We sell toys under our own brand and have them made under contract. For next season we need a self-balancing two-wheeled toy robot with a carrying tray, driven from our existing 2.4 GHz handset.

1. It balances by itself indoors, also while driving, and reaches at least 0.5 m/s on a hard floor.
2. It carries up to 150 g on the tray while balancing. With the body held, the tray takes 500 g, and for a moment a hand's 30 N on its far edge. A child fits and removes the tray without tools.
3. Standing ready to play, it stays within 240 mm high, 170 mm wide and 210 mm front to back, tray included.
4. It weighs no more than 450 g with tray and battery.
5. Shoulders, elbows and wrists are posed by hand and stay where they are put.
6. Eyes and chest light up, it makes sounds, and it reacts to a hand held in front of its face.
7. It plays for 0.45 h on a charge. It charges from our micro-USB lead and can't drive while plugged in. The battery can be reached only with a tool, and replaced without opening the rest.
8. Head, hands and wheels withstand the 67 N of the toy safety standard.
9. The look is white armour with black trim. Colours must not wear off in play.
10. We need 100,000 a year. This is a mid-priced toy: cost matters at every piece, but it must not look cheap on the shelf.

**Design reasoning**

**A load that hangs out in front**

The tray decides more than the wheels do. It has to hold something useful, so I make it an oval of 117 by 104 mm, with its centre 91 mm ahead of the axle and its floor 64 mm above it. A balancing robot can only carry that by leaning back until the common centre of mass stands over the axle. I take 314 g for the body at 50 mm above the axle and 32 g for the tray. With 150 g aboard, the lean's tangent is (150 × 91 + 32 × 87) / (314 × 50 + 182 × 65) = 0.6, so about 30 degrees. The tray is square to the body and slopes with it, so it gets a steep inner wall 5 mm high for the load to rest against.

What holds the tray? The obvious answer is the robot's hands. But 150 g at 91 mm is 0.13 N m, or 0.067 N m a shoulder, and a friction joint that a child can still turn gives perhaps 0.05. The 30 N hand on the far edge would ask 2 N m of each. So the tray plugs into the chest, and the arms only pose.

Its tab is 14.6 by 3 mm on three keels 6 mm deep, and sits 12 mm deep in a ribbed socket. At the socket's mouth 30 N acts on a lever of 104 mm, 3.1 N m. The section's second moment is about 710 mm⁴, which gives 22 MPa in the keels. Polycarbonate yields near 60, and the 500 g gives only 2 MPa. Keels 4 mm deep would carry both, but 67 N on the far edge would bring them to 78 MPa. At 6 mm it is 48, and the price is a hole in the chest 2 mm higher. Two thin prongs beside the tab do the catching and carry none of the weight. Their barbs bend them by 0.4 mm, about 0.5% strain, so the tray pulls out by hand.

**Torque to catch a fall**

The wheels are 80 mm across. To catch a 20 degree fall with the load aboard, they must push with 0.555 kg × 9.81 × tan 20° = 2.0 N, or 0.040 N m each, before the motors' own inertia. I choose a 130-size brushed toy motor for each wheel, limited to 1.5 A, where it gives 2.9 mN m.

Three gear stages (20:1) at 0.92 each would give 0.046 N m, which leaves almost nothing over. Four stages, 9 to 28 and then three times 11 to 28, make 51.3:1. They give 0.105 N m at the limit and 0.026 rated. At an estimated 7,200 rpm under load the wheel turns at 140 rpm, which is 0.59 m/s.

The balance loop also needs fine wheel position. A 12-slot disc on the wheel, read in quadrature, would give 48 counts a turn, or 5 mm of floor per count. On the motor shaft the same disc gives 2,463 counts, 0.1 mm each. The price is that it can't see the gears' play, about 1 degree at the wheel.

**Two gear trains in one hip**

The motors lie parallel to the axle, one above and one below it, facing opposite ways. Each drive is then the other turned by half a turn, so one cover, one compound gear and one output gear serve both sides. In each drive three compound gears run on two 2 mm steel pins, and the output gear holds the outer end of one of them. The gears are moulded acetal, which runs on steel with a little grease. The last mesh carries 16 N on 3.4 mm of face, around 34 MPa at the tooth root.

The output gear is one piece with its 9 mm shaft, which runs in two plain bores and ends in flats 7.4 apart for the wheel. The 67 N across a wheel's rim bends the shaft there with 2.4 N m, about 41 MPa against acetal's 65.

Below the axle everything on the hip stays inside the tyres' 40 mm radius, so the robot can lean without grounding. The tray's front edge touches first, at about 38 degrees forward, so the controller cuts the drive at 35.

**A body that closes on its joints**

I split the body into front and rear shells on the plane through the axle. A left and right split would run the seam through the tray's socket and the chest lens. With my split the shoulders, the neck and the drive tubes all lie in the seam, and closing the back traps them. A ledge in the collar enters a groove round the neck, and two keys keep the face forward. An upward 67 N shears the neck's flange at less than 0.5 MPa.

Each shoulder is a 12 mm flanged hub in two ribs, with an O-ring squeezed by about 0.3 mm for friction. An arm of some 20 g at 45 mm needs only 0.009 N m to hold. Smaller rings do the same at elbow and wrist. The elbow moves 45 degrees between the edges of its barrel. No wires enter the arms.

At 100,000 a year every plastic piece is injection moulded. Shells are ABS with 2 mm walls, drafted from the seam. The colours must not wear, so the trim is separate black ABS, most of it cemented on, and nothing is painted. The crown is split with the helmet, so that the head still opens. Lenses are tinted polycarbonate; the tyres are natural rubber, stretched on and keyed to the rim.

**Power, light and wires**

Both motors at their limit and the electronics draw 3.4 A. From a 500 mAh lithium cell that is 7 times its capacity, so it must be a high-rate type. It lies in a pocket in the back under a door with two hooks and a captive screw, with its plug beside it. The slide switch works a MOSFET, which a USB plug holds off.

One main board runs from the hip to the chest. Small boards serve the head, the chest light, the back panel and the two encoders. The head's six wires pass through the neck. Each eye has blue lamps and an infrared emitter, kept apart by a black mask, and a receiver sits behind the forehead window.

**Putting it together**

The drive frame lies open side up as a nest. The loaded pins and motors are laid in, and the covers are screwed on. Drive, head and arms then go into the front shell, the leads are plugged in, and six screws close the back. The wheels go on after that, on one screw each. They must come off before the back does, because their rims reach 2.5 mm over the hip.

**Where it stands against the brief**

- Balance and response to a hand: to be tested, with the firmware.
- Your handset: a 2.4 GHz radio and its aerial are provided for. I need the handset's protocol from you to match them, and then the link is to be tested.
- Speed: 0.59 m/s against 0.5 by estimate; to be tested on a low cell.
- 150 g while balancing: to be tested, as the motors' inertia takes part of the spare torque. At 30 degrees of lean only low things that may lie against the rim will stay. An open cup or a tall thing won't. That stays open: either the tray must hang level on a pivot, or you agree to low loads only, which I still have to ask you. A hot drink could scald a child, so pack and instructions must warn never to put one on the tray.
- 500 g and 30 N on the tray: met at the tab by calculation; the socket is to be tested. The tray goes in and out without tools; the force for a child's hand is to be tested.
- Size: met, at 210 high, about 150 wide and 183 front to back, or about 190 when it leans back to balance.
- Mass: 405 g estimated, against 450.
- Poses: the rings' friction is to be tested. With the tray on, an arm can be raised only until its hand meets the rim from below, and shoulders and elbows have their whole range only once the tray is out. Unless that suits you, the tray must become narrower or the arms stand wider.
- Lights and sound: provided.
- Play time: 0.45 h allows an average of 1.1 A; to be tested.
- Battery access: met, by one screw and a plug. Charging, the fit of your lead in the back panel and the lock-out while plugged in are provided for; to be tested.
- 67 N on head, hands and wheels: the neck's flange holds by the sum above. The wheel's shaft isn't shown to hold: its 41 MPa leaves out the sharp corner where the flats begin, which needs a radius and a new sum. The hands and the rest of the load path are to be tested.
- Colours: met, since they go right through the plastic.
- Cost: not costed.

The weak spot is the tray's far edge. There 67 N gives 48 MPa against 60, not counting the notches beside the tab's root, which must be rounded and worked out before I can say that it bears this. A fall from a table on to that edge can load it harder and may still break it. A snapped tab can cut a child, so a drop on to that edge must leave nothing sharp. Only trials can show whether these keels are enough for that, and until they do, the tray isn't ready for release.

design.py (build123d, millimetres) builds the pieces and their assembly, and ends with product, the parts list, where each made piece names the folder of its shop programs. Its other words: bodies: what moves as one, the first standing still; joins: how the copies of a body hold; joints: a tree, each at 0 in the pose drawn; after: joints that move first; stops: copies that meet at the end of a range; couples: gears, screws, belts and cables; rolls: how it runs on the floor; cables: drawn only; order: each copy with the way it comes from, and how far; show: about six seconds of the product at work; comes_out: pulls right out; along: threaded on before the wire is fixed; limbs: a latch, tab or flap that bends as part of its piece; carries: the load of its use; yearly: how many are made in a year; spec: the ratings, loads, sizes and flows of such a product; turn: leaves its place by turning; drives: what moves each axis; tools: tool points with their payload; balances: it walks, flies, swims or balances. Part 1 of 3:

FILE: design.py
"""KiB: a self-balancing two-wheeled toy robot with a carrying tray. It faces -y; +x is its left."""

import math
from bisect import bisect
from functools import cache
from itertools import accumulate

from build123d import *


FRONT, REAR = -1, 1  # the two sides of a seam, along y
LEFT, RIGHT = 1, -1  # the robot's own sides, along x
PLAY = 0.1  # between mouldings that sit in each other
GLUE = 0.05  # bond line
RELIEF_W, RELIEF_DEPTH = 4, 0.5  # room for a gate's vestige in a cemented seat
PRESS = 0.02  # on the diameter of a steel shaft or pin in plastic
LEAD_IN = 0.3  # chamfer at the mouth of a bore or seat, and at a shaft's end

# Tapping screws and their bosses
SMALL_D, SMALL_L, SMALL_PILOT, SMALL_CLEAR, SMALL_BOSS, SMALL_WELL = 2.2, 6.5, 1.75, 2.4, 4.8, 4.7
SCREW_D, SCREW_L, SCREW_PILOT, SCREW_CLEAR, SCREW_BOSS, SCREW_WELL = 2.6, 8, 2.1, 2.9, 5.5, 5.3
LONG_SCREW_L = 12
LARGE_D, LARGE_L, LARGE_PILOT, LARGE_CLEAR, LARGE_BOSS, LARGE_FLANGE = 3, 16, 2.4, 3.3, 6.4, 6.5  # with a flanged head
CAPTIVE_L, CAPTIVE_NECK, CAPTIVE_HOLE = 10, (1.9, 3), 2.1  # the door's screw: its neck turns freely in a hole that is smaller than its thread
WELL_WALL, WELL_FLOOR = 1.2, 2
PEG_D = 2.5  # pegs of the trim pieces

# Wheels
TYRE_D, TYRE_W, RIM_D, RIM_WALL, RIDGE_H, RIDGE_W = 80, 10, 74, 1.6, 0.8, 4
AXLE_Z, WHEEL_X, DISC_T = TYRE_D / 2, 36, 1.8  # WHEEL_X: the rim's inner edge
TYRE_STRETCH, TYRE_KEYS, TYRE_KEY_W = 0.8, 6, 4  # stretch on the radius; rubber keys in gaps of the ridge
STUD_D, STUD_H, STUD_ROWS, STUD_COUNT, STUD_PITCH = 1.3, 0.5, 5, 96, 1.8
HUB_D, HUB_START, DISC_ROOT_T, DISC_CONE = 12.6, 3, 3.6, 26  # the wheel's socket; the disc thickens toward it from this radius
SPOKE_IN, SPOKE_OUT, SPOKE_W, SPOKE_H, SPOKE_PEGS, SPOKE_ANGLE = 9.5, 34, 7.5, 2.2, (15, 28), 22
CAP_D, CAP_H, CAP_LOBES, CAP_BITE, CAP_HOLE, CAP_PEG_R, CAP_PEG_D = 20, 5, 6, 1.6, 7, 7.4, 1.6

# Body: z, half width, depth to the front, depth to the rear, fullness of the section
BODY = ((7.8, 36.4, 2.5, 2.5, 5), (9, 36.6, 8, 8, 5), (11.3, 37, 17, 17, 5), (16, 38, 25, 24.5, 5), (23, 38.5, 29.5, 29, 4.8),
        (32, 38.5, 32, 32, 4.5), (42, 38.5, 33, 33, 4.2), (52, 38, 32.5, 32, 3.5), (60, 36, 31, 29.5, 2.8), (67, 31.5, 28, 25, 2.4),
        (73, 24, 22.5, 20, 2.1), (77, 21, 20.5, 18, 2), (84, 25.5, 25.5, 20, 2.1), (94, 30.5, 30.5, 23, 2.3), (110, 35.5, 34.5, 25, 2.4),
        (125, 40.5, 35.5, 26, 2.9), (137, 43, 33, 26, 3.1), (147, 44, 26, 24, 3.5), (155, 43, 17, 18, 4.2), (158.7, 42.2, 8, 8, 4.2),
        (159.8, 42, 2.5, 2.5, 4.2))
WALL, LIP_H = 2, 1.2
SCOOP_Z, SCOOP = 79, ((0, 70), (10, 70.2), (19, 71.2), (27, 75), (32.5, 80.5), (37, 89))  # the collar's hollow: x, radius
LOW, HIGH, PLATE_Y = 0.8, 1.5, 25  # two levels of armour plates, and the depth at which their outlines hold
BREAST_PLATE = ((17, 108), (23.6, 106.5), (31, 113.5), (36, 121), (38, 126), (39, 134), (38, 145.5), (21, 133))
COLLAR_PLATE = ((6.5, 132), (20, 132), (16.5, 138.5), (8.5, 139))
KNEE_PLATE = ((19.5, 31), (33.5, 30), (33.5, 28.7), (22.5, 28.7), (22.5, 27.2), (33.5, 27.2), (33.5, 23), (25.5, 23), (25.5, 21.5),
              (33.5, 21.5), (33.5, 11), (19, 11))
THIGH_PLATE = ((0, 11), (9, 11.5), (13, 19), (16, 29), (19, 39), (24.5, 46), (28, 53), (30.5, 59), (29, 65.5), (24, 63), (13.8, 56), (0, 55))
WAIST_BEAD = ((0, 73.3), (35, 73.3), (35, 75.6), (0, 75.6))
CHEST_RIDGE = ((31, 163), (32, 154.5), (29.8, 146.5), (23.3, 138), (17, 134), (10.5, 133), (9, 128.6), (12.5, 124.5), (14.5, 119), (14.5, 112),
               (12.8, 105.5), (12.8, 98.5), (10.8, 89), (8.8, 82.8), (12, 82.8), (15.4, 95), (20, 105), (22.5, 117), (23.1, 130),
               (39.3, 144), (39, 149), (39.4, 153), (40.3, 156.5), (40.5, 163))
BELLY_PLATE = ((0, 83), (6, 83), (8.5, 90), (10.5, 95.5), (10.8, 104), (10.8, 106.3), (0, 106.3))
BELLY_PANEL = ((0, 85), (4.4, 85), (6.4, 90.5), (7.2, 94), (0, 94))
FLANK_PLATE = ((13.6, 85.2), (35, 85.2), (35, 88.4), (14.5, 88.4))
GROIN_PLATE = ((0, 18.5), (4.8, 18.5), (6, 27), (8.6, 35), (8.6, 44), (0, 44))
KEEL_PLATE, CREASE_H, CREASE_ANGLE = ((0, 11.6), (3, 11.8), (4.2, 20), (0, 20)), 1, 7  # a crease runs from the buckle down the middle of the hip
BACK_RIDGE = ((31, 163), (32, 154.5), (31, 144), (39.3, 144), (39, 149), (39.4, 153), (40.3, 156.5), (40.5, 163))
RIVET, RIVET_D = (18.5, 124.5), 2.6
TORSO_SCREWS, TORSO_SCREW_Y = ((35.5, 151.2), (16, 84.5)), -6  # x, z and the height of their bosses
HIP_SCREW, HIP_SCREW_Y = (21, 31), 20  # into the drive frame

# Black trim and lens of the body: x, z
STRAP = ((10.8, 64.2), (20, 69.2), (25, 71.3), (35, 72), (35, 68.5), (28.5, 67.2), (23.6, 64.4), (13.4, 57.3))
STRAP_PEGS, STRAP_T = ((15, 62.6), (21.5, 66.5)), 1.4
RAIL = ((20.3, 93), (21, 95.3), (23, 96.5), (36, 97), (36, 90), (23, 89.4), (21, 90.7))
RAIL_PEGS, RAIL_T = ((23.5, 93),), 1.6
SHIELD = ((0, 66.3), (8, 63), (12, 56), (6, 40.5), (0, 40.5))
SHIELD_SEAT, SHIELD_CREASE, SHIELD_EDGE = -26.5, (-32.8, -36.5, -38), -33.8  # y: seat; top, middle and foot of the crease; side corner
BEZEL_W, BEZEL_SINK = 1.5, 0.7  # the white frame round the buckle
ORNAMENT, ORNAMENT_SEAT, ORNAMENT_D, ORNAMENT_H = (20, 38.5), -30.3, 15.4, 6
LENS = ((0, 131.6), (3.5, 128.8), (6.3, 124.8), (8.5, 119.5), (9.2, 114.5), (7.7, 110.2), (4.2, 108), (0, 107.5))
LENS_Z, LENS_SEAT, LENS_EDGE, LENS_FACE, LENS_FLANGE = 117, -30.3, -36.3, -38.4, 1.2
COLLAR_MARK = ((0, 141.5), (5.3, 141.5), (3.2, 135.2), (0, 135.2))
SLASH = ((28.2, 146.3), (25.6, 146.3), (22, 143.3), (20.2, 143.6), (17.6, 141.2), (18.8, 139.2), (22.9, 140.8))
HOLDER = ((0, 106.5), (10, 106.5), (19, 113.5), (19, 121), (13, 128), (15, 135), (23.5, 139.8), (29, 146.7), (25.2, 146.7), (21.8, 144), (19.5, 144), (16.5, 142.5),
          (13, 139.6), (9, 139.6), (6.5, 142.2), (0, 142.2))
HOLDER_Y, HOLDER_T, HOLDER_SEAT, HOLDER_SCREW = -19.8, 1.5, 1, (15.5, LENS_Z)  # seat: what is left of the plate over the bosses

# Back: battery pocket, switch panel and speaker
PLINTH, PLINTH_Y = ((0, 106), (28.5, 106), (30.5, 109), (30.5, 135), (28.5, 138), (0, 138)), 30.5
PANEL, PANEL_FACE = ((0, 91), (20.5, 91), (26, 110), (0, 110)), 25
POCKET_X, POCKET_W, POCKET_H, POCKET_Z, POCKET_Y, POCKET_WALL = 1.5, 47, 27, 122, 23, 1.5
POCKET_END = POCKET_X + POCKET_W / 2
DOOR, DOOR_T, DOOR_SCREW = ((-30, 109.5), (-27.5, 106.5), (26.5, 106.5), (26.5, 137.5), (-27.5, 137.5), (-30, 134.5)), 1.6, (-25.8, POCKET_Z)
HOOKS, HOOK_W, HOOK_T, HOOK_L, DOOR_SWING = (POCKET_Z - 9, POCKET_Z + 9), 4, 1.3, 1.5, 10  # the door's hooks reach under the pocket's edge
HOOK_X, HOOK_Y = POCKET_END - 2 * PLAY, PLINTH_Y - WALL - 3 * PLAY  # the inside corner of a hook
CELL_X, CELL_L, CELL_W, CELL_T, PAD, PAD_PITCH = -3, 37, 25, 6, (25, 7, 2), 15
CELL_SOCKET, SOCKET_WINDOW = (20.5, POCKET_Z), (6.4, 13)  # JST PH, five ways: it stands through the pocket's floor, beside the cell
PANEL_Z, PANEL_Y, PANEL_SCREW_X, SWITCH_X, USB_X, SWITCH_TRAVEL = 99.5, 18.5, 16, -7.2, 3.1, 2
CHARGE_LAMPS, LAMP_HOLE = ((10.7, PANEL_Z + 2.6), (10.7, PANEL_Z - 2.4)), 2  # charging, full
SPEAKER_Z, SPEAKER_Y, SPEAKER_D, SPEAKER_RIM_T, CLAMP_SCREW_X, CLAMP_Y, CLAMP_T = 45, 26.5, 28, 1.1, 19.5, 23.6, 1.5
GRILLE_HOLE, GRILLE_PITCH, GASKET_T, GASKET_SQUEEZE = 2, 3.4, 1, 0.3
SPEAKER_FACE = SPEAKER_Y - GASKET_T + GASKET_SQUEEZE

# Head: radius, z
DOME = ((20.5, 152.5), (25, 157), (29.3, 163), (33, 171), (34, 180), (32.7, 190), (28.3, 198), (20, 204.6), (10, 207.6), (0, 208.3))
NECK_D, NECK_Z, NECK_KEY, LEDGE_W, LEDGE_T = 34, 144, 2.8, 2.3, 2.2  # a ledge in the collar enters a groove all round the neck
COLLAR_RIB = ((0, 143.5), (16.5, 143.5), (19, 144.9), (19, 153), (0, 153))  # carries the ledge
HELMET_SCREW = (22, 192)
VISOR = ((0, 161.5), (2.4, 162), (4.5, 163.3), (9.3, 166.1), (14.5, 167.5), (25.2, 174.6), (26.2, 186.2), (14, 191), (0, 192.3))  # arcs through three points each
VISOR_SINK, VISOR_BACK, VISOR_FLANGE, VISOR_END = 0.4, 3.1, 1.6, -15
NOSE_H, NOSE_ANGLE = 0.8, 9  # the ridge down the visor's middle
BROW_LINE = ((25.8, 186.9), (34, 181.4), (34, 182.3), (25.8, 187.8))
JAW_LINE = ((0, 153.6), (6, 154), (12, 155.6), (19, 154.8), (26, 154.4), (26, 155.2), (19, 155.6), (12, 156.4), (6, 154.8), (0, 154.4))
EYE, EYE_HOLE, EYE_ARC, EYE_BAR, EYE_DASH = (14.6, 179.2), 3.2, 5.4, 1.7, (5.2, -4.6)  # dash: length, z from the eye
EYE_PLATE, EYE_PLATE_T, EYE_PLATE_END = ((0, 176), (7, 171), (21, 171), (24, 175), (24, 184), (20, 187.5), (7, 187.5), (0, 183)), 1.2, -18.5
MASK_D, MASK_WALL, MASK_PEG_D, EMITTER_BORE = 16, 1.1, 2, 6
WINDOW, WINDOW_BACK, WINDOW_FACE = ((0, 199.6), (5, 199.6), (6.8, 197), (7, 192.6), (3.8, 192.4), (3.8, 189.2), (0, 189.2)), -24, -34.3
WINDOW_FLANGE, WINDOW_FLANGE_TOP, WINDOW_LEGS = 1.2, 194.4, ((6.2, 194.8, 1.2, 3.4), (-6.2, 194.8, 1.2, 3.4), (0, 189.2, 6, 1.4))  # legs: x, z, width, height
CROWN = ((0, -36), (11, -36), (11.3, -29), (12.5, -25), (15, -20), (18.5, -12), (19.7, 0), (19.3, 10), (17.5, 20), (14, 36), (0, 36))  # x, y
CROWN_T, CROWN_Z, CROWN_PEG_X, CROWN_PEG_Z = 1.7, 192.4, 10, 204.5
EAR_Z, EAR_X, EAR_D, EAR_H, EAR_BOSS, EAR_SPIGOT, EAR_FLUTES = 178, 34.8, 23.5, 3, 31, 15, (-60, -36, -12, 12, 36, 60)
HEAD_BOARD_Y, HEAD_BOARD_SCREWS = -15, ((9.8, 197.3), (12, 160.8))

# Arms
SHOULDER_X, SHOULDER_Z, SPLAY, ARM_SWING, FOREARM_DIP = 53.3, 139, 9, 21, 11
SHOULDER_TILT, SHOULDER_GAP = 3.5, 0.8  # the axis rises less than the arm splays, so that the arm clears the head all the way round
SHOULDER_FACE, HUB_L, SHOULDER_D, SHOULDER_FLANGE, SHOULDER_FLOOR, SHOULDER_KEY = 10, 10, 12, 17, 3, (8, 6.2, 2)
CORD, GROOVE_DEPTH, GROOVE_W, SEAT_RIB = 1.5, 1.22, 2, 3  # O-rings for friction, and the ribs that seat them
ARM = ((-21, 8.8, 9, 7, 2.3), (-16, 10.2, 10.3, 7.5, 2.2), (-8, 11.8, 11.6, 8, 2.1), (1, 12, 11.8, 8, 2), (9, 10.2, 9.8, 7, 2),
       (15, 6.8, 6.6, 4.8, 2), (18.2, 3, 3, 2.4, 2), (18.8, 1.2, 1.2, 1, 2))  # along, half width, outward, inward, fullness
ARM_WALL, ARM_OFFSET, ARM_LENGTH, ARM_BOSS_D, ARM_SEAT, ARM_PINS = 1.6, 3, 25.3, 13, 5.5, ((0, 10), (0, -10))
ARM_PANEL = ((-14, 4.5), (-2, 3.5), (0.5, 1), (0.5, -19), (1.5, -19), (1.5, 1.4), (-1.6, 4.5), (-14, 5.5))
BARREL_D, BARREL_L, EYE_D, TONGUE_W, TONGUE_T, PIVOT_D, ELBOW_FLEX, ELBOW_OPEN = 15, 22, 10.6, 8, 9, 5, 20, 25
BARREL_WALL = 2  # its edges are the elbow's stops
PIVOT_SPIGOT = 1.4  # the pivot's end enters the inner half, so that both halves carry it
FOREARM_DROP, FOREARM_D, FOREARM_L = 10.8, 25.4, 37
FOREARM = ((8, 6), (10.6, 9), (12.2, 13), (12.7, 16), (12.7, 31), (12.1, 31.4), (12.1, 33.8), (11.5, 34.2), (11.5, 36), (10.6, 37))  # radius, along
HEEL = ((-4.6, -5.6), (-14.5, 2.5), (-16, 9), (-16, 15), (-3, 15), (-0.5, 6))  # up, along
SIDE_PANEL = ((-6, 16.5), (-6, 28.5), (-3.2, 27), (-3.2, 18.5))
WRIST_D, WRIST_L, WRIST_HEAD, WRIST_CORE, WRIST_SCREW = 5, 7.5, 9.5, 2.4, (-5.3, 22)
GUARD_FROM, GUARD_TO, GUARD_T, GUARD_RISE, GUARD_GROOVES = 16.5, 30.5, 2.4, 3, (20.2, 23.5, 26.8)
GUARD_TABS, GUARD_TAB = (19.5, 27.5), (2.6, 1.6)  # along; length and width. They sit in notches of the forearm's seam
CUFF_D, CUFF_T, PALM_D, PALM_T, PALM_AT, PALM_TILT = 19.5, 2.3, 20, 4, (-1.8, 10), 37
FINGERS = ((-6.8, 11.8), (-5.8, 15.5), (1, 20.2), (5.5, 22), (7.6, 20.8), (7.2, 18.3), (2.5, 16.4), (-2.2, 13), (-3, 9.2))  # up, along
FINGER_W, THUMB, THUMB_W = 3.6, ((0.5, 4), (1, 8.5), (5, 11.5), (8.3, 11.5), (9.8, 9), (8.5, 4.5), (6.5, 1.5), (3.5, 1.5)), 4.6

# Tray
TRAY_Y, TRAY_Z, TRAY_A, TRAY_B, TRAY_H, TRAY_WALL, TRAY_RIM = -91, 102.3, 58.5, 52, 7, 1.8, 4
TRAY_RINGS = (0.22, 0.42, 0.62)
TRAY_YOKE = ((0, -35.2), (11, -34.8), (17, -32.6), (21, -30.2), (23.5, -32), (28, -46.5), (15, -42.2), (0, -40.4))
TRAY_BADGE = (20, 0.5)  # the sunk field in the front of the rim: width and depth
TAB_W, TAB_T, TAB_END, PRONG_W, PRONG_T, PRONG_GAP, BARB = 14.6, 3, -22, 1.5, 2.4, 1.1, 0.45
KEEL, KEEL_W, KEELS, KEEL_RUN = 6, 3.4, (-5.6, 0, 5.6), (-42, -66)  # three ribs under the tab run out under the dish, between these y
SOCKET_WALL, TRAY_RIBS = 1.8, ((-16, 2), (16, 2), *((x, KEEL_W) for x in KEELS))  # x and width of the ribs that cross the rim behind the tab
SOCKET_GUSSET = ((5.4, 106.6), (11.7, 106.6), (11.7, 110), (16.4, 115.2), (15.3, 116.3), (7.8, 108.1))  # x, z: ties the socket's roof to the light holder's boss

# Drive block, from the axle, for the left wheel; the right one is the same, turned about y
MODULE, PINION_TEETH, SMALL_TEETH, WHEEL_TEETH, SHIFT, BACKLASH = 0.5, 9, 11, 28, 0.3, 0.08
LAY_Z = -MODULE * (SMALL_TEETH + WHEEL_TEETH) / 2
MOTOR_Z = LAY_Z - MODULE * (PINION_TEETH + WHEEL_TEETH) / 2
FIRST_RATIO, STAGE_RATIO = WHEEL_TEETH / PINION_TEETH, WHEEL_TEETH / SMALL_TEETH
GEAR_X, GEAR_FACE, GEAR_L, GEAR_STEP, OUTPUT_FACE = 5.5, 3, 8, 4.3, 3.6
THRUST_D, THRUST_H, NOSE_L, END_PLAY, WEB = 4.2, 0.4, 0.3, 0.2, (2.4, 5, 1.4)  # raised hubs take the gears' thrust; the web's hollow: radii and depth
ENCODER_X, ENCODER_D, ENCODER_T, ENCODER_SLOTS, ENCODER_HUB = 3.9, 13, 0.9, 12, (4.2, 2.1)
PINION_X, PINION_L = ENCODER_X + ENCODER_T / 2, 5.9
PIN_D, PIN_L, PIN_X, PIN_BORE = 2, 22, 2.5, 2.12
PIN_ROOM = 0.3  # at each end of a pin, so that the seats take every length that ISO 2338 allows
OUTPUT_X = GEAR_X + 3 * GEAR_STEP
JOURNALS, SHAFT_FLATS = ((23.4, 9.4), (36.5, 9)), 7.4  # x and diameter of the two plain bearings
MOTOR_D, MOTOR_FLATS, MOTOR_L, MOTOR_CAP, MOTOR_BOSS, MOTOR_SHAFT_D, MOTOR_SHAFT_L = 20.1, 15.1, 25, 5, 6.15, 2, 9.4  # size 130
MOTOR_TAIL = (10, 2.3)  # the end cap's boss: diameter and length
KNURL_D, KNURL_RIDGES = 2.18, 10  # on the motor's shaft; it bites into pinion and encoder disc
CASE = ((24, 10), (24, -19.3), (12.3, -19.3), (12.3, -28), (-19, -28), (-19, -15.6), (-26.7, -15.6), (-26.7, -10))
GEAR_ROOM = ((1.4, 8.5), (22.5, 8.5), (22.5, -17.8), (10.8, -17.8), (10.8, -26.5), (1.4, -26.5))
CASE_Y, CASE_WALL, TUBE_D, TUBE_END, FLANGE_T = 11.5, 1.4, 13.2, 38.4, 2
COVER_FLANGE = ((11.5, -18.5), (11.5, -26), (25.5, -26), (26.3, -12.2), (30.5, -12.2), (30.5, -4.2), (23.2, -4.2), (23.2, -18.5))
FRAME_FLANGE = ((11.5, -18.5), (11.5, -26), (25.5, -26), (33.2, -18), (33.2, -4.2), (23.2, -4.2), (23.2, -18.5))
MOTOR_EAR = ((-25.8, -9.4), (-33.4, -9.4), (-33.4, -15), (-25.8, -15))
CASE_SCREWS, FRAME_SCREW, BOARD_BOSS = ((22.3, -23), (27.3, -9.4), (-30.4, -12.2)), (30.2, -15.5), (15.5, -22.6)
FORK = (5, 4.2, 9.4)

# Boards
BOARD_Y, BOARD_T, SMALL_BOARD_T, SWITCH_BOARD_T, CHEST_BOSS = 13, 1.2, 1, 1.6, (19.5, 106)
MAIN_BOARD = ((0, -26), (20, -26), (22, -24), (22, 24), (20, 26), (12, 26), (9, 29), (9, 50), (24, 62), (24, 86), (19, 91), (0, 91))
MAIN_HOLES = (BOARD_BOSS, (-BOARD_BOSS[0], -BOARD_BOSS[1]), *((s * CHEST_BOSS[0], CHEST_BOSS[1] - AXLE_Z) for s in (LEFT, RIGHT)))
HEAD_BOARD = ((0, -20.5), (15, -20.5), (23.5, -7), (23.5, 9), (13.5, 14), (13.5, 22.5), (0, 22.5))  # from the ears' axis
HEAD_HOLES = tuple((s * x, z - EAR_Z) for x, z in HEAD_BOARD_SCREWS for s in (LEFT, RIGHT))
LIGHT_BOARD = ((0, -7.5), (12, -7.5), (19, -3.5), (19, 3.5), (12, 9), (0, 9))
LIGHT_HOLES = ((HOLDER_SCREW[0], 0), (-HOLDER_SCREW[0], 0))
SWITCH_BOARD = ((19, -6), (19, 16), (-4, 30), (-24.5, 30), (-24.5, 13), (-21, 9), (-19, -6))  # from the panel's middle, seen from behind
SWITCH_HOLES = ((PANEL_SCREW_X, 0), (-PANEL_SCREW_X, 0))
SWITCH_PINS, SWITCH_LEGS, SWITCH_DRILLS = (-2, 0, 2), (-4.1, 4.1), (0.9, 1.3)
ENCODER_BOARD = ((-13, -4.5), (15, -4.5), (15, 7), (-13, 7))  # from the fork
ENCODER_HOLES = ((BOARD_BOSS[0] - ENCODER_X, MOTOR_Z - BOARD_BOSS[1]),)
MOTOR_PLUG, ENCODER_PLUG = (-15, -8), (-15, -17)  # on the main board's front, for the left drive
SUPPLY_PLUG, SPEAKER_PLUG, HEAD_PLUG, LIGHT_PLUG, AERIAL_PAD = (13.3, 80), (-8.5, 58), (0, 86), (-14, 85), (-21.5, 77)  # on its back
ZH_PITCH, PH_PITCH, VH_PITCH, WIRE_PITCH, SUPPLY_PITCH = 1.5, 2, 3.96, 2.7, 4.6  # JST plugs, and soldered wires
HEAD_LEAD, LIGHT_LEAD, PANEL_LEAD, ENCODER_LEAD = (0, -12), (0, -4.2), (-12, 9), (-6.3, 1.3)  # on the small boards
FORK_PINS, FORK_HOLE = ((-1.6, -1), (-1.6, 1), (1.6, -1.5), (1.6, 0), (1.6, 1.5)), 0.7


def both(half):
    """A whole outline from its +x half, which starts and ends on x = 0."""
    points = [*half, *((-x, z) for x, z in half[-2:0:-1])]
    return [p for k, p in enumerate(points) if p[0] or p[1] != points[k - 1][1]]


def sided(points, side):
    return [(side * x, *rest) for x, *rest in points]


def pair(*points):
    """Each place on the left and on the right."""
    return [*sided(points, LEFT), *sided(points, RIGHT)]


def opposed(points):
    """The same places for the other drive."""
    return [(-x, -z) for x, z in points]


def square(x, z, wide, high):
    return [(x + i * wide / 2, z + k * high / 2) for i, k in ((-1, -1), (1, -1), (1, 1), (-1, 1))]


def polar(radius, degrees):
    return radius * math.cos(math.radians(degrees)), radius * math.sin(math.radians(degrees))


def grown(points, by):
    """The closed outline, moved outward."""
    ring = list(zip(points, [*points[1:], points[0]]))
    turn = math.copysign(1, sum(a[0] * b[1] - a[1] * b[0] for a, b in ring))
    normals = [Vector(b[1] - a[1], a[0] - b[0]).normalized() * turn for a, b in ring]
    moves = [(m + n) * (by / (1 + m.dot(n))) for m, n in zip([normals[-1], *normals], normals)]
    return [(x + move.X, z + move.Y) for (x, z), move in zip(points, moves)]


def beside(points, by):
    """The open curve, moved to its right."""
    ways = [Vector(points[min(k + 1, len(points) - 1)]) - Vector(points[max(k - 1, 0)]) for k in range(len(points))]
    return [(x + by * way.Y / way.length, z - by * way.X / way.length) for (x, z), way in zip(points, ways)]


def outline(points, y, curve=None):
    """A closed wire through (x, z) at y; curve: "arcs" through three points each, or "drop" with a point where it starts."""
    points = [Vector(x, y, z) for x, z in points]
    if curve == "arcs":
        return Wire([Edge.make_three_point_arc(*(points + points)[k:k + 3]) for k in range(0, len(points), 2)])
    if curve == "drop":
        return Wire(Edge.make_spline([*points, points[0]]))
    return Wire.make_polygon(points)


def taper(points, y0, y1, draft=1.0, curve=None):
    """The outline at y0, drawn to y1 and narrowing by the draft."""
    narrow = grown(points, -abs(y1 - y0) * math.tan(math.radians(draft)))
    return Solid.make_loft([outline(points, y0, curve), outline(narrow, y1, curve)], ruled=True)


def post(x, z, d, y0, y1, draft=0.6):
    """A round boss or core pin of diameter d at y0, narrowing toward y1; a negative draft widens it."""
    plane, length = Plane((x, y0, z), (1, 0, 0), (0, y1 - y0, 0)), abs(y1 - y0)
    if not draft:
        return Solid.make_cylinder(d / 2, length, plane)
    return Solid.make_cone(d / 2, d / 2 - length * math.tan(math.radians(draft)), length, plane)


def pilot(x, z, d, mouth, floor):
    """The cored hole in which a screw cuts its thread."""
    return post(x, z, d + PLAY, mouth, floor, 0.6)


def turned(profile, plane=Plane.XY, arc=360):
    """The profile (radius, height) revolved about the plane's normal."""
    return Solid.revolve(Face(Wire.make_polygon([plane.from_local_coords((r, 0, h)) for r, h in profile])), arc, Axis(plane.origin, plane.z_dir))


def half_turned(profile, origin, axis, side):
    """The half of a turned shape that lies on that side of y = 0."""
    return turned(profile, Plane(origin, Vector(0, side, 0).cross(Vector(axis)), axis), 180)


def eased(rows, count):
    """Rows at even steps, on curves that pass through the given rows and never overshoot them."""
    steps = [math.dist(a[:3], b[:3]) for a, b in zip(rows, rows[1:])]
    rates = [[(v - u) / h for u, v in zip(a, b)] for a, b, h in zip(rows, rows[1:], steps)]
    slopes = [rates[0], *([2 * p * q / (p + q) if p * q > 0 else 0 for p, q in zip(a, b)] for a, b in zip(rates, rates[1:])), rates[-1]]
    run, out = [0, *accumulate(steps)], []
    for i in range(count):
        s = run[-1] * i / (count - 1)
        k = min(bisect(run, s), len(steps)) - 1
        h, t = steps[k], (s - run[k]) / steps[k]
        out.append([(1 + 2 * t) * (1 - t) ** 2 * a + t * (1 - t) ** 2 * h * p + t * t * (3 - 2 * t) * b + t * t * (t - 1) * h * q
                    for a, b, p, q in zip(rows[k], rows[k + 1], slopes[k], slopes[k + 1])])
    return out


@cache
def hull(rows, side, offset=0.0):
    """The sculpted half body on one side of y = 0, lofted through the rows, with its skin moved outward by offset."""
    around, draft, sections = 16, 0.04, []
    rows = eased([(z, wide, front if side == FRONT else rear, full) for z, wide, front, rear, full in rows], 2 * len(rows) + 2)
    for k, row in enumerate(rows):
        before, after = rows[max(k - 1, 0)], rows[min(k + 1, len(rows) - 1)]
        flare, lean = ((after[c] - before[c]) / (after[0] - before[0]) for c in (1, 2))
        rise = -offset * lean / math.hypot(1, lean)
        wide, deep, points = row[1] + flare * rise + offset * math.hypot(1, flare), row[2] + offset / math.hypot(1, lean), []
        for i in range(around + 1):
            u, v = polar(1, 180 * i / around)
            v *= 0 < i < around
            reach = (abs(u) ** row[3] + v ** row[3]) ** (-1 / row[3])
            points.append(Vector((wide - draft * deep * reach * v) * reach * u, -deep * reach * v, row[0] + rise))
        ways = [Vector(-draft, -way, 0) * abs(points[1].Y) for way in (1, -1)]
        sections.append(Wire(Edge.make_spline(points, ways, parameters=list(range(around + 1)), scale=False)))
    skin = Shell.make_loft(sections).face()
    rims = [e for e in skin.edges() if abs((e @ 0.5).Y) < 1e-4]
    ends = [e for e in skin.edges() if abs((e @ 0.5).Y) >= 1e-4]
    chords = [Edge.make_line(e @ 0, e @ 1) for e in ends]
    half = Solid(Shell([skin, Face(Wire(rims + chords)), *(Face(Wire([e, c])) for e, c in zip(ends, chords))])).fix()
    return half if side == FRONT else half.rotate(Axis.Z, 180)


def skin_depth(x, z):
    """How far the body's front skin lies ahead of the seam."""
    _, wide, deep, _, full = min(eased(BODY, 400), key=lambda row: abs(row[0] - z))
    return deep * (1 - (abs(x) / (wide - 0.8)) ** full) ** (1 / full)


def seam_step(shape, outer, inner, y):
    """A strip along the seam between two offsets of shape(FRONT, offset), from y = 0 to y: a lip, or the rebate for it."""
    faces = [max((f for f in shape(FRONT, offset).faces() if f.geom_type == GeomType.PLANE and abs(f.center().Y) < 1e-3), key=lambda f: f.area)
             for offset in (outer, inner)]
    return Solid.extrude(Face(faces[0].outer_wire(), [faces[1].outer_wire()]), (0, y, 0))


def lip(shape):
    return seam_step(shape, -WALL / 2, PLAY - WALL, LIP_H)


def rebate(shape):
    return seam_step(shape, PLAY - WALL / 2, -WALL - 2 * PLAY, LIP_H + PLAY)


def within(solid, shapes):
    """What the solid has in common with shapes that don't touch each other."""
    return (solid & Compound(list(shapes))).solids()


def screw_well(x, z, d, clear, floor, top):
    """The counterbore of a screw whose head bears at y = floor, open toward y = top, with its hole through the floor."""
    up = math.copysign(1, top - floor)
    return [post(x, z, d, floor, top, -0.6), post(x, z, clear, floor + up * 0.5, floor - up * (WELL_FLOOR + 0.5), 0)]


# ---------------------------------------------------------------- body

@cache
def scoop(offset=0.0):
    """The hollow between the shoulders, in which the head sits."""
    curve = [Vector(x, 0, SCOOP_Z + r) for x, r in beside([*sided(SCOOP[:0:-1], RIGHT), *SCOOP], -offset)]
    section = Face(Wire([Edge.make_spline(curve), Edge.make_line(curve[-1], curve[0])]))
    axis = Axis((0, 0, SCOOP_Z), (1, 0, 0))
    return Solid.revolve(section.rotate(axis, -45), 90, axis)


@cache
def torso(side, offset=0.0):
    return (hull(BODY, side, offset) - scoop(offset)).solid()


def plates(side, height, outlines):
    """Raised armour plates on the body's skin."""
    back = PLATE_Y * math.tan(math.radians(1))
    return within(hull(BODY, side, height), (taper(grown(o, back), -side, side * 45) for o in outlines))


def creased(block, skin, y, angle):
    """The block, trimmed to a ridge down the middle of the skin at y, from which both flanks fall away by the angle."""
    for side in (LEFT, RIGHT):
        block = (block & skin.rotate(Axis((0, y, 0), (0, 0, 1)), side * angle)).solid()
    return block


def hip_plate(height, half):
    """An armour plate on the hip's crease."""
    return creased(taper(grown(both(half), 0.2), -12, -45), hull(BODY, FRONT, height + CREASE_H), -skin_depth(0, AXLE_Z), CREASE_ANGLE)


def mirrored(*outlines):
    return [sided(o, side) for o in outlines for side in (LEFT, RIGHT)]


def arm_middle(side):
    """The hanging arm's middle plane at the shoulder, with z outward."""
    x, z = polar(1, SPLAY)
    return Plane((side * SHOULDER_X, 0, SHOULDER_Z), (0, side, 0), (side * x, 0, z))


def shoulder(side):
    """The shoulder's axis, pointing outward, where the arm's boss meets its hub; y is up."""
    x, z = polar(1, SHOULDER_TILT)
    return Plane(arm_middle(side).from_local_coords((0, 0, PLAY - SHOULDER_FACE)), (0, side, 0), (side * x, 0, z))


def shoulder_rib(side, along, thick, wide):
    """The section of a rib that stands across the shoulder's axis, so far inward of the body's side."""
    middle, (u, v) = shoulder(side).from_local_coords((0, 0, -SHOULDER_GAP - along)), polar(1, SHOULDER_TILT)
    return [(middle.X + side * (a * u - b * v), middle.Z + a * v + b * u) for a, b in square(0, 0, thick, wide)]


def seam_ribs(side):
    """Ribs from the seam to the wall: the two bearings of each shoulder, and the one under the collar."""
    bearings = (shoulder_rib(s, along, SEAT_RIB - 0.2, SHOULDER_D + 6) for s in (LEFT, RIGHT) for along in (0.2, HUB_L - SEAT_RIB / 2 - PLAY))
    return [taper(section, 0, side * 45, -0.6) for section in (*bearings, both(COLLAR_RIB))]


def seam_openings():
    """Bores that lie in the seam: shoulders with their O-ring seats, neck with its ledge, and drive tubes."""
    face, r, end = -SHOULDER_GAP, SHOULDER_D / 2, -SHOULDER_GAP - HUB_L
    bore = [(0, face + 3.7), (ARM_BOSS_D / 2 + 0.8, face + 3.5), (ARM_BOSS_D / 2 + 0.8, face), (r + PLAY, face - 0.1), (r + PLAY, end + GROOVE_W + 0.1),
            (r + GROOVE_DEPTH, end + GROOVE_W), (r + GROOVE_DEPTH, end - 0.5), (0, end - 0.6)]
    r, ledge, top = NECK_D / 2 + PLAY, NECK_D / 2 - LEDGE_W + PLAY, NECK_Z + LEDGE_T
    neck = [(0, NECK_Z - 4), (r, NECK_Z - 3.5), (r, NECK_Z - 0.1), (ledge, NECK_Z), (ledge, top - 0.1), (r, top), (r, NECK_Z + 8.5), (0, NECK_Z + 10)]
    axle = [(0, TUBE_END - 4), (TUBE_D / 2 + PLAY, TUBE_END - 4), (TUBE_D / 2 + PLAY, TUBE_END + 1), (0, TUBE_END + 1.5)]
    return [*(turned(bore, shoulder(s)) for s in (LEFT, RIGHT)), turned(neck, Plane.XY.rotated((0, 0, 90))),
            *(turned(axle, Plane((0, 0, AXLE_Z), (0, 1, 0), (s, 0, 0))) for s in (LEFT, RIGHT))]


def frame_screws():
    return [(x, AXLE_Z + z) for x, z in (FRAME_SCREW, *opposed([FRAME_SCREW]))]


def tray_slot(by=0.0):
    return grown(square(0, TRAY_Z + (TAB_T - KEEL) / 2, TAB_W + 2 * (PRONG_GAP + PRONG_W), TAB_T + KEEL), by)


def neck_key(side):
    """A rib under the ledge that enters the neck's flange, so that the head faces forward"""
    return taper(square(0, NECK_Z - 0.3, NECK_KEY - 2 * PLAY, 2), side * (NECK_D / 2 - LEDGE_W + 0.5), side * 45, -0.6) & torso(side, -WALL / 2)


def make_front_shell():
    lens, shield, through = both(LENS), both(SHIELD), -45
    bosses = (*((x, z, TORSO_SCREW_Y) for x, z in pair(*TORSO_SCREWS)), *((x, z, 0) for x, z in frame_screws()))
    with BuildPart() as room:  # the inside, less all that stands in it
        add(torso(FRONT, -WALL))
        add([*seam_ribs(FRONT),
             *(post(x, z, SCREW_BOSS - 0.3, y, through, -0.6) for x, z, y in bosses),
             *(taper(square(x + math.copysign(6, x), z, 8.4, 1.1), y - 2, through, -0.6) for x, z, y in bosses),
             *(post(x, z, SMALL_BOSS, -BOARD_Y - BOARD_T, through, -0.6) for x, z in pair(CHEST_BOSS)),
             *(post(x, z, SMALL_BOSS, HOLDER_Y - HOLDER_SEAT, through, -0.6) for x, z in pair(HOLDER_SCREW)),
             *(post(x, z, ORNAMENT_D + 3, ORNAMENT_SEAT + 1.6, through, -1) for x, z in pair(ORNAMENT)),
             taper(grown(shield, 1.5), SHIELD_SEAT + 1.6, through, -1),
             taper(grown(lens, 1.5), LENS_SEAT, through, -1, "drop"),
             *(taper(o, TAB_END - PLAY, through, -0.6) for o in (tray_slot(SOCKET_WALL), *mirrored(SOCKET_GUSSET))),
             *(taper(square(x, TRAY_Z - KEEL - 4, 1.2, 6), TAB_END - 0.5, through, -0.6) for x in KEELS)], mode=Mode.SUBTRACT)
    with BuildPart() as shell:
        add(hull(BODY, FRONT))
        add([*plates(FRONT, LOW, [*mirrored(BREAST_PLATE, COLLAR_PLATE, FLANK_PLATE, KNEE_PLATE), both(THIGH_PLATE), both(WAIST_BEAD)]),
             *plates(FRONT, HIGH, [*mirrored(CHEST_RIDGE), both(BELLY_PLATE)])])
        add([hip_plate(HIGH, GROIN_PLATE), hip_plate(LOW, KEEL_PLATE), shield_body(BEZEL_W, -BEZEL_SINK)])
        add([scoop(), room.part, taper(both(BELLY_PANEL), -20, -45, -1) - hull(BODY, FRONT, LOW)], mode=Mode.SUBTRACT)
        add(lip(torso))
        add([*seam_openings(), *front_windows(),
             *(pilot(x, z, SCREW_PILOT, y, max(4.7 - skin_depth(x, z), y - 18)) for x, z, y in bosses),
             *(pilot(x, z, SMALL_PILOT, y, 2.5 - skin_depth(x, z)) for x, z, y in pair((*CHEST_BOSS, -BOARD_Y - BOARD_T), (*HOLDER_SCREW, HOLDER_Y - HOLDER_SEAT))),
             *(post(x, z, RIVET_D, -skin_depth(x, z) - 0.8, through, -10) for x, z in pair(RIVET))], mode=Mode.SUBTRACT)
        add(buckle_relief(), mode=Mode.SUBTRACT)
        add(neck_key(FRONT))
    return shell.part


def buckle_relief():
    """A pocket at the foot of the buckle's seat, under the buckle's gate"""
    high = RELIEF_W / 2
    return taper(square(0, SHIELD[-1][1] - GLUE + high / 2, RELIEF_W, high), SHIELD_SEAT + PLAY, SHIELD_SEAT + RELIEF_DEPTH, 5)


def front_windows():
    """Seats, windows and peg holes for the trim, the lens and the tray."""
    through = -45
    return [taper(grown(both(SHIELD), GLUE), SHIELD_SEAT + PLAY, through, -1),
            taper(grown(both(LENS), PLAY), LENS_SEAT + 0.5, through, -0.6, "drop"),
            taper(tray_slot(PLAY / 2), TAB_END + 0.5, through, -0.6),
            *(taper(grown(o, PLAY), HOLDER_Y - HOLDER_T - 0.5, through, 0) for o in (both(COLLAR_MARK), *mirrored(SLASH))),
            *(post(x, z, ORNAMENT_D + 2 * GLUE, ORNAMENT_SEAT, through, -1) for x, z in pair(ORNAMENT)),
            *(post(x, z, PEG_D + 2 * GLUE, ORNAMENT_SEAT + 2, ORNAMENT_SEAT - 1, 0) for x, z in pair(ORNAMENT)),
            *(post(x, z, PEG_D + 2 * GLUE, 7 - skin_depth(x, z), through, -0.6) for x, z in pair(*STRAP_PEGS, *RAIL_PEGS))]


def plinths(offset=0.0):
    """The two flat-topped humps on the back, for the cell and the switch panel"""
    panel = [(x, z - 3 * offset * (z > PANEL_Z)) for x, z in grown(both(PANEL), offset)]  # inside, the one runs into the other
    return [taper(grown(both(PLINTH), offset), PLINTH_Y + offset, 8, -3), taper(panel, PANEL_FACE + offset, 8, -3)]


def pocket(by=0.0):
    return taper(grown(square(POCKET_X, POCKET_Z, POCKET_W, POCKET_H), by), POCKET_Y - by, PLINTH_Y + 3, -1)


def hook_slots():
    """Gaps in the pocket's wall, under the edge that holds the door's hooks"""
    return [taper(square(POCKET_END + 0.7, z, 2.6, HOOK_W + 0.6), PLINTH_Y - WALL - PLAY, POCKET_Y - POCKET_WALL - 1, -1) for z in HOOKS]


def rear_wells():
    """x, z and y of the face on which each of the rear shell's screw wells stands."""
    return [*((x, z, TORSO_SCREW_Y) for x, z in pair(*TORSO_SCREWS)), *((x, z, HIP_SCREW_Y) for x, z in pair(HIP_SCREW))]


def make_rear_shell():
    through, r = 45, SPEAKER_D / 2
    speaker = Plane((0, SPEAKER_Y, SPEAKER_Z), (1, 0, 0), (0, 1, 0))
    with BuildPart() as room:
        add([torso(REAR, -WALL), *plinths(-WALL)])
        add([*seam_ribs(REAR), pocket(POCKET_WALL),
             *(post(x, z, SCREW_WELL + 2 * WELL_WALL, max(y, 0), through, -0.6) for x, z, y in rear_wells()),
             post(*DOOR_SCREW, SCREW_BOSS, POCKET_Y - 3, through, -0.6), taper(square(DOOR_SCREW[0] - 2, POCKET_Z, 10, 2.6), POCKET_Y - 1, through, -0.6),
             *(post(x, z, SMALL_BOSS, PANEL_Y, through, -0.6) for x, z in pair((PANEL_SCREW_X, PANEL_Z))),
             *(post(x, z, SMALL_BOSS, CLAMP_Y, through, -0.6) for x, z in pair((CLAMP_SCREW_X, SPEAKER_Z))),
             turned([(r - 2, 0), (r + PLAY, 0), (r + 0.3, -1.6), (r + 1.4, -1.6), (r + 1.6, 10), (r - 2.2, 10)], speaker)], mode=Mode.SUBTRACT)
    with BuildPart() as shell:
        add(hull(BODY, REAR))
        add([*plates(REAR, LOW, [both(WAIST_BEAD)]), *plates(REAR, HIGH, mirrored(BACK_RIDGE)), *plinths()])
        add([scoop(), room.part], mode=Mode.SUBTRACT)
        add(rebate(torso), mode=Mode.SUBTRACT)
        add([post(x, z, SCREW_WELL + 2 * WELL_WALL, 0, TORSO_SCREW_Y) for x, z in pair(*TORSO_SCREWS)])
        add([*seam_openings(), *rear_windows(),
             pilot(*DOOR_SCREW, SCREW_PILOT, PLINTH_Y, POCKET_Y - 1.7),
             *(pilot(x, z, SMALL_PILOT, PANEL_Y, PANEL_FACE - 0.9) for x, z in pair((PANEL_SCREW_X, PANEL_Z))),
             *(pilot(x, z, SMALL_PILOT, CLAMP_Y, CLAMP_Y + 6) for x, z in pair((CLAMP_SCREW_X, SPEAKER_Z)))], mode=Mode.SUBTRACT)
        add(neck_key(REAR))
    return shell.part


def rear_windows():
    """Cell pocket, screw wells, switch panel and speaker grille."""
    through = 45
    grille = [polar(ring * GRILLE_PITCH, 60 * k / max(ring, 1)) for ring in range(4) for k in range(max(6 * ring, 1))]
    return [pocket(), *(cut for x, z, y in rear_wells() for cut in screw_well(x, z, SCREW_WELL, SCREW_CLEAR, y + WELL_FLOOR, through)),
            taper(square(*CELL_SOCKET, *SOCKET_WINDOW), POCKET_Y - 2, POCKET_Y + 1, 0), *hook_slots(),
            taper(square(SWITCH_X, PANEL_Z, SWITCH_TRAVEL + 3, 2.5), PANEL_FACE - 3, through, 0),
            taper(square(USB_X, PANEL_Z, 9, 4.6), PANEL_FACE - 3, through, 0),  # for a micro-USB B plug, 6.9 x 1.9
            *(post(x, z, LAMP_HOLE, PANEL_FACE - 3, PANEL_FACE + 1, 0) for x, z in CHARGE_LAMPS),
            *(post(x, SPEAKER_Z + z, GRILLE_HOLE, SPEAKER_Y + 0.5, through, 0) for x, z in grille)]


def trim(points, pegs, thick):
    """A black strip that lies on the body's skin and is cemented by its pegs."""
    with BuildPart() as strip:
        add(taper(grown(points, 0.3), 1, -45, 0.6))
        add(hull(BODY, FRONT, GLUE), mode=Mode.SUBTRACT)
        add([post(x, z, PEG_D + 0.04, 4 - skin_depth(x, z), -40, -0.6) for x, z in pegs])
        add(hull(BODY, FRONT, thick), mode=Mode.INTERSECT)
    return strip.part


@cache
def make_belt_left():
    return trim(STRAP, STRAP_PEGS, STRAP_T)


def make_belt_right():
    return mirror(make_belt_left(), Plane.YZ)


@cache
def make_rail_left():
    return trim(RAIL, RAIL_PEGS, RAIL_T)


def make_rail_right():
    return mirror(make_rail_left(), Plane.YZ)


def shield_body(wider, offset):
    """The faceted buckle, with its outline moved outward by wider and its facets by offset."""
    top, middle, foot = (Vector(0, y, SHIELD[k][1]) for y, k in zip(SHIELD_CREASE, (0, 2, 4)))
    with BuildPart() as body:
        add(taper(grown(both(SHIELD), wider), SHIELD_SEAT, -42))
        for side in (LEFT, RIGHT):
            corner = Vector(side * SHIELD[2][0], SHIELD_EDGE, SHIELD[2][1])
            for end in (top, foot):
                normal = (end - middle).cross(corner - middle).normalized()
                split(bisect_by=Plane(middle, z_dir=normal * -math.copysign(1, normal.Y)).offset(offset), keep=Keep.BOTTOM)
    return body.part


def make_buckle():
    with BuildPart() as buckle:
        add(shield_body(0, 0))
        add(shield_body(-1.6, -1.6), mode=Mode.SUBTRACT)
    return buckle.part


def make_hip_ornament():
    r, h = ORNAMENT_D / 2, ORNAMENT_H
    with BuildPart() as ornament:
        with BuildSketch(Plane.XZ):
            with BuildLine():
                Polyline((0, h), (0, -1.8), (PEG_D / 2 - 0.3, -1.8), (PEG_D / 2, -1.5), (PEG_D / 2 + 0.05, h - 2.6), (r - 1.7, h - 2.6), (r - 1.6, 0), (r, 0), (r - 0.1, h - 1.4))
                ThreePointArc((r - 0.1, h - 1.4), (r - 1.3, h - 0.2), (r - 2.8, h - 1))  # outer ring
                Line((r - 2.8, h - 1), (r - 3.3, h - 1))
                ThreePointArc((r - 3.3, h - 1), (r - 4.3, h - 0.1), (r - 5.5, h - 0.9))  # inner ring
                Polyline((r - 5.5, h - 0.9), (1.3, h - 0.9), (0.9, h), (0, h))
            make_face()
        revolve(axis=Axis.Z)
    return ornament.part


def drop(size, y):
    """The chest lens's outline at y, scaled about its middle."""
    return outline([(x * size, LENS_Z + (z - LENS_Z) * size) for x, z in both(LENS)], y, "drop")


def make_chest_lens():
    back = LENS_SEAT + LENS_FLANGE
    with BuildPart() as lens:
        add(Solid.make_loft([drop(1, LENS_SEAT), drop(0.985, LENS_EDGE), drop(0.68, LENS_FACE)], ruled=True))
        add(taper(grown(both(LENS), LENS_FLANGE), back, LENS_SEAT, 0, "drop"))
        split(bisect_by=Plane.XY.offset(LENS[-1][1] - 0.3))  # clears the tray's socket
        add(Solid.make_loft([drop(0.84, back), drop(0.82, LENS_EDGE + 0.8), drop(0.6, LENS_FACE + 1.5)], ruled=True), mode=Mode.SUBTRACT)
    return lens.part


def make_light_holder():
    """Presses the lens into its seat, carries the light board and shows through the collar as three black marks."""
    face = HOLDER_Y - HOLDER_T
    with BuildPart() as holder:
        add(taper(both(HOLDER), HOLDER_Y, face, 0))
        add(within(hull(BODY, FRONT, 0.3), (taper(o, face, -40, 0.6) for o in (both(COLLAR_MARK), *mirrored(SLASH)))))
        add(Solid.make_loft([drop(1.03, face), drop(1.01, LENS_SEAT + LENS_FLANGE)], ruled=True))
        add(Solid.make_loft([drop(0.85, HOLDER_Y), drop(0.87, LENS_SEAT + LENS_FLANGE)], ruled=True), mode=Mode.SUBTRACT)
        add(taper(grown(both(COLLAR_MARK), -1.5), HOLDER_Y, -27.5), mode=Mode.SUBTRACT)
        with BuildSketch(Plane.XZ.offset(-HOLDER_Y)):
            with Locations(*pair(HOLDER_SCREW)):
                Circle(SMALL_CLEAR / 2)
        extrude(amount=HOLDER_T, mode=Mode.SUBTRACT)
        add([post(x, z, SMALL_BOSS + 2 * PLAY, HOLDER_Y - HOLDER_SEAT, face, 0) for x, z in pair(HOLDER_SCREW)], mode=Mode.SUBTRACT)
    return holder.part


def hook_gaps():
    """Notches in the door's edge, through which the mould reaches the top of each hook"""
    return [taper(square(HOOK_X + 2, z, 4, HOOK_W + 0.4), HOOK_Y, PLINTH_Y + DOOR_T, 0) for z in HOOKS]

def make_battery_door():
    """Two hooks at one end, and at the other a captive screw, sunk in a collar. The cell's pads are stuck to it."""
    top = PLINTH_Y + DOOR_T
    with BuildPart() as door:
        with BuildSketch(Plane.XZ.offset(-PLINTH_Y)) as plate:
            Polygon(*DOOR, align=None)
            fillet(plate.vertices(), 2)
        extrude(amount=-DOOR_T, dir=(0, -1, 0))
        chamfer(door.faces().sort_by(Axis.Y)[-1].edges(), 0.6)
        with BuildSketch(Plane.XZ.offset(-PLINTH_Y)):  # two rails that enter the pocket
            with Locations(*((CELL_X, POCKET_Z + way * (POCKET_H / 2 - 0.6)) for way in (1, -1))):
                Rectangle(CELL_L - 2, 1.2)
        extrude(amount=1)
        add(hook_gaps(), mode=Mode.SUBTRACT)
        for z in HOOKS:
            add(taper(square(HOOK_X - HOOK_T / 2, z, HOOK_T, HOOK_W), PLINTH_Y, HOOK_Y, 0))
            add(taper(square(HOOK_X + (HOOK_L - HOOK_T) / 2, z, HOOK_L + HOOK_T, HOOK_W), HOOK_Y, HOOK_Y - HOOK_T, 0))
        add(post(*DOOR_SCREW, SCREW_WELL + 1.9, top, top + 2.2, 1))
        add([post(*DOOR_SCREW, SCREW_WELL, top, top + 3, -1), post(*DOOR_SCREW, CAPTIVE_HOLE, PLINTH_Y, top, 0)], mode=Mode.SUBTRACT)
    return door.part


def make_speaker_clamp():
    r = SPEAKER_D / 2
    with BuildPart() as clamp:
        with BuildSketch():
            Circle(r + 1)
            SlotCenterToCenter(2 * CLAMP_SCREW_X, 6.5)
            Circle(r - 2, mode=Mode.SUBTRACT)
            with Locations(*pair((CLAMP_SCREW_X, 0))):
                Circle(SMALL_CLEAR / 2, mode=Mode.SUBTRACT)
        extrude(amount=-CLAMP_T)
        with BuildSketch():  # bears on the speaker's rim
            Circle(r - 0.4)
            Circle(r - 2, mode=Mode.SUBTRACT)
        extrude(amount=SPEAKER_FACE - SPEAKER_RIM_T - CLAMP_Y)
    return clamp.part


def keel(x):
    """A rib under the tray's tab, with a lead-in at its end"""
    def section(y, deep):
        half = KEEL_W / 2 - deep * math.tan(math.radians(1))
        return outline([(x - KEEL_W / 2, TRAY_Z), (x - half, TRAY_Z - deep), (x + half, TRAY_Z - deep), (x + KEEL_W / 2, TRAY_Z)], y)

    return Solid.make_loft([section(TAB_END - 1, KEEL - 0.6), section(TAB_END - 1.6, KEEL), section(KEEL_RUN[0], KEEL), section(KEEL_RUN[1], 0.3)], ruled=True)


def make_tray():
    floor, top, prong = TRAY_Z + TRAY_WALL, TRAY_Z + TRAY_H, TAB_W / 2 + PRONG_GAP

    def oval(inset, z):
        return Wire.make_ellipse(TRAY_A - inset, TRAY_B - inset, Plane((0, TRAY_Y, z)))

    with BuildPart() as tray:
        add(Solid.make_loft([oval(0, TRAY_Z), oval(0.2, TRAY_Z + 2.5), oval(3, top)], ruled=True))
        add(Solid.make_loft([oval(TRAY_RIM + 3.5, floor), oval(TRAY_RIM + 3, top)], ruled=True), mode=Mode.SUBTRACT)  # a steep wall stops the load when the robot leans
        badge = taper(square(0, top, TRAY_BADGE[0], 7.6), TRAY_Y - TRAY_B - 1, TRAY_Y - TRAY_B + 6, 0)
        add(badge - Solid.make_loft([oval(TRAY_BADGE[1] + 0.2, TRAY_Z + 2.5), oval(TRAY_BADGE[1] + 3.6, top + 1)], ruled=True), mode=Mode.SUBTRACT)
        with BuildSketch(Plane.XY.offset(TRAY_Z)):  # the yoke that bears on the chest, and its tab
            Polygon(*both(TRAY_YOKE), align=None)
            Polygon(*both([(0, -38), (TAB_W / 2, -38), (TAB_W / 2, TAB_END - 1), (TAB_W / 2 - 1, TAB_END), (0, TAB_END)]), align=None)
        extrude(amount=TAB_T, dir=(0, 0, 1))
        with BuildSketch(Plane.XY.offset(TRAY_Z)):  # two sprung prongs, lower than the tab so that they carry none of the load
            for side in (LEFT, RIGHT):
                edge = prong + PRONG_W
                Polygon(*sided([(prong, -38), (edge, -38), (edge, TAB_END - 0.1), (edge + BARB, TAB_END + 0.5), (edge + BARB, TAB_END + 0.9),
                                (edge - 0.5, TAB_END + 2.5), (prong, TAB_END + 2.5)], side)[::side], align=None)
        extrude(amount=PRONG_T, dir=(0, 0, 1))
        hollow = Solid.make_loft([oval(TRAY_WALL, TRAY_Z), oval(4, top - TRAY_WALL - 0.4)], ruled=True)
        ribs = [taper([(x - w / 2, TRAY_Z), (x + w / 2, TRAY_Z), (x + w / 2 + 0.1, top), (x - w / 2 - 0.1, top)], TRAY_Y, TAB_END, 0) for x, w in TRAY_RIBS]
        add(hollow.cut(Solid.make_loft([oval(TRAY_RIM + 1.9, TRAY_Z), oval(TRAY_RIM + 1.4, top - TRAY_WALL - 0.4)], ruled=True), *ribs), mode=Mode.SUBTRACT)
        add([keel(x) for x in KEELS])
        with BuildSketch(Plane((0, TRAY_Y, floor))):  # broken rings that keep the load from sliding
            for size in TRAY_RINGS[::-1]:
                Ellipse(TRAY_A * size + 0.8, TRAY_B * size + 0.8)
                Ellipse(TRAY_A * size - 0.8, TRAY_B * size - 0.8, mode=Mode.SUBTRACT)
            for angle in (30, 90, 150):
                Rectangle(2 * TRAY_A, 5, rotation=angle, mode=Mode.SUBTRACT)
        extrude(amount=0.6)
    return tray.part


# ---------------------------------------------------------------- head

@cache
def dome(side, offset=0.0):
    """The head's skin moved outward by offset: the half on one side of y = 0, or all of it for side 0."""
    profile = [Vector(r, 0, z) for r, z in beside([*DOME, (-DOME[-2][0], DOME[-2][1])], offset)[:-1]]
    foot = Vector(0, 0, DOME[0][1] - 2 - offset)
    skin = Edge.make_spline(profile, [profile[1] - profile[0], Vector(-1, 0, 0)])
    section = Face(Wire([skin, Edge.make_line(profile[-1], foot), Edge.make_line(foot, profile[0])]))
    return Solid.revolve(section.rotate(Axis.Z, {FRONT: 180, REAR: 0, 0: 90}[side]), 180 if side else 360, Axis.Z)


def head_openings():
    """Bores that lie in the helmet's seam: neck, ears and the crown's pegs."""
    r = EAR_SPIGOT / 2 + GLUE
    ear = [(0, EAR_X + 1.5), (r, EAR_X + 1), (r, EAR_X - 1.8), (EAR_D / 2 - 1, EAR_X - 2.1), (EAR_BOSS / 2 - 1.5, EAR_X - 8), (0, EAR_X - 8)]
    bore, step = NECK_D / 2 - 1.7, NECK_Z + LEDGE_T + WALL
    neck = [(0, NECK_Z - 3), (bore - LEDGE_W, NECK_Z - 2.5), (bore - LEDGE_W, step - 0.1), (bore, step + 0.1), (bore, NECK_Z + 11), (0, NECK_Z + 11)]
    peg = [(0, CROWN_PEG_Z - 1), (PEG_D / 2 + GLUE, CROWN_PEG_Z - 1), (PEG_D / 2 + GLUE, CROWN_PEG_Z + 4), (0, CROWN_PEG_Z + 4.2)]
    return [*(turned(ear, Plane((0, 0, EAR_Z), (0, 1, 0), (s, 0, 0))) for s in (LEFT, RIGHT)), turned(neck, Plane.XY.rotated((0, 0, 90))),
            *(turned(peg, Plane((s * CROWN_PEG_X, 0, 0), (0, 1, 0), (0, 0, 1))) for s in (LEFT, RIGHT))]


def helmet_blank(side):
    """Half the helmet, still solid, with its grooved neck and fluted ear bosses."""
    r, under, over = NECK_D / 2, NECK_Z - PLAY, NECK_Z + LEDGE_T
    neck = [(0, under - 2.3), (r, under - 1.9), (r, under - 0.1), (r - LEDGE_W, under), (r - LEDGE_W, over - 0.05), (r, over + 0.05), (r, NECK_Z + 10), (0, NECK_Z + 10)]
    ear = [(0, EAR_X), (EAR_SPIGOT / 2 - 0.5, EAR_X), (EAR_D / 2 + 0.7, EAR_X - 0.4), (EAR_BOSS / 2, EAR_X - 6), (0, EAR_X - 6)]
    with BuildPart() as boss:
        add(half_turned(ear, (0, 0, EAR_Z), (1, 0, 0), side))
        for angle in EAR_FLUTES:
            (near, low), (far, high) = polar(EAR_D / 2 + 0.1, angle), polar(EAR_BOSS / 2 - 0.5, angle)
            start, end = Vector(EAR_X, side * near, EAR_Z + low), Vector(EAR_X - 6.1, side * far, EAR_Z + high)
            add(Solid.extrude(Face(Wire.make_polygon([p + Vector(0, 0, up) for p, up in ((start, -0.35), (end, -0.35), (end, 0.35), (start, 0.35))])),
                              (0, side * 4, 0)), mode=Mode.SUBTRACT)
    with BuildPart() as blank:
        add([dome(side), half_turned(neck, (0, 0, 0), (0, 0, 1), side), boss.part, boss.part.mirror(Plane.YZ)])
    return blank.part


def keyway(side):
    """The gap in the neck's flange for the body's key."""
    return taper(square(0, NECK_Z - 1.5, NECK_KEY, 4), side * (NECK_D / 2 - LEDGE_W + 2 * PLAY), side * 25, 0)


def face_windows():
    return [taper(grown(both(VISOR), PLAY), -10, -45, -0.6, "arcs"), taper(grown(both(WINDOW), PLAY), WINDOW_BACK + 2, -45, 0)]
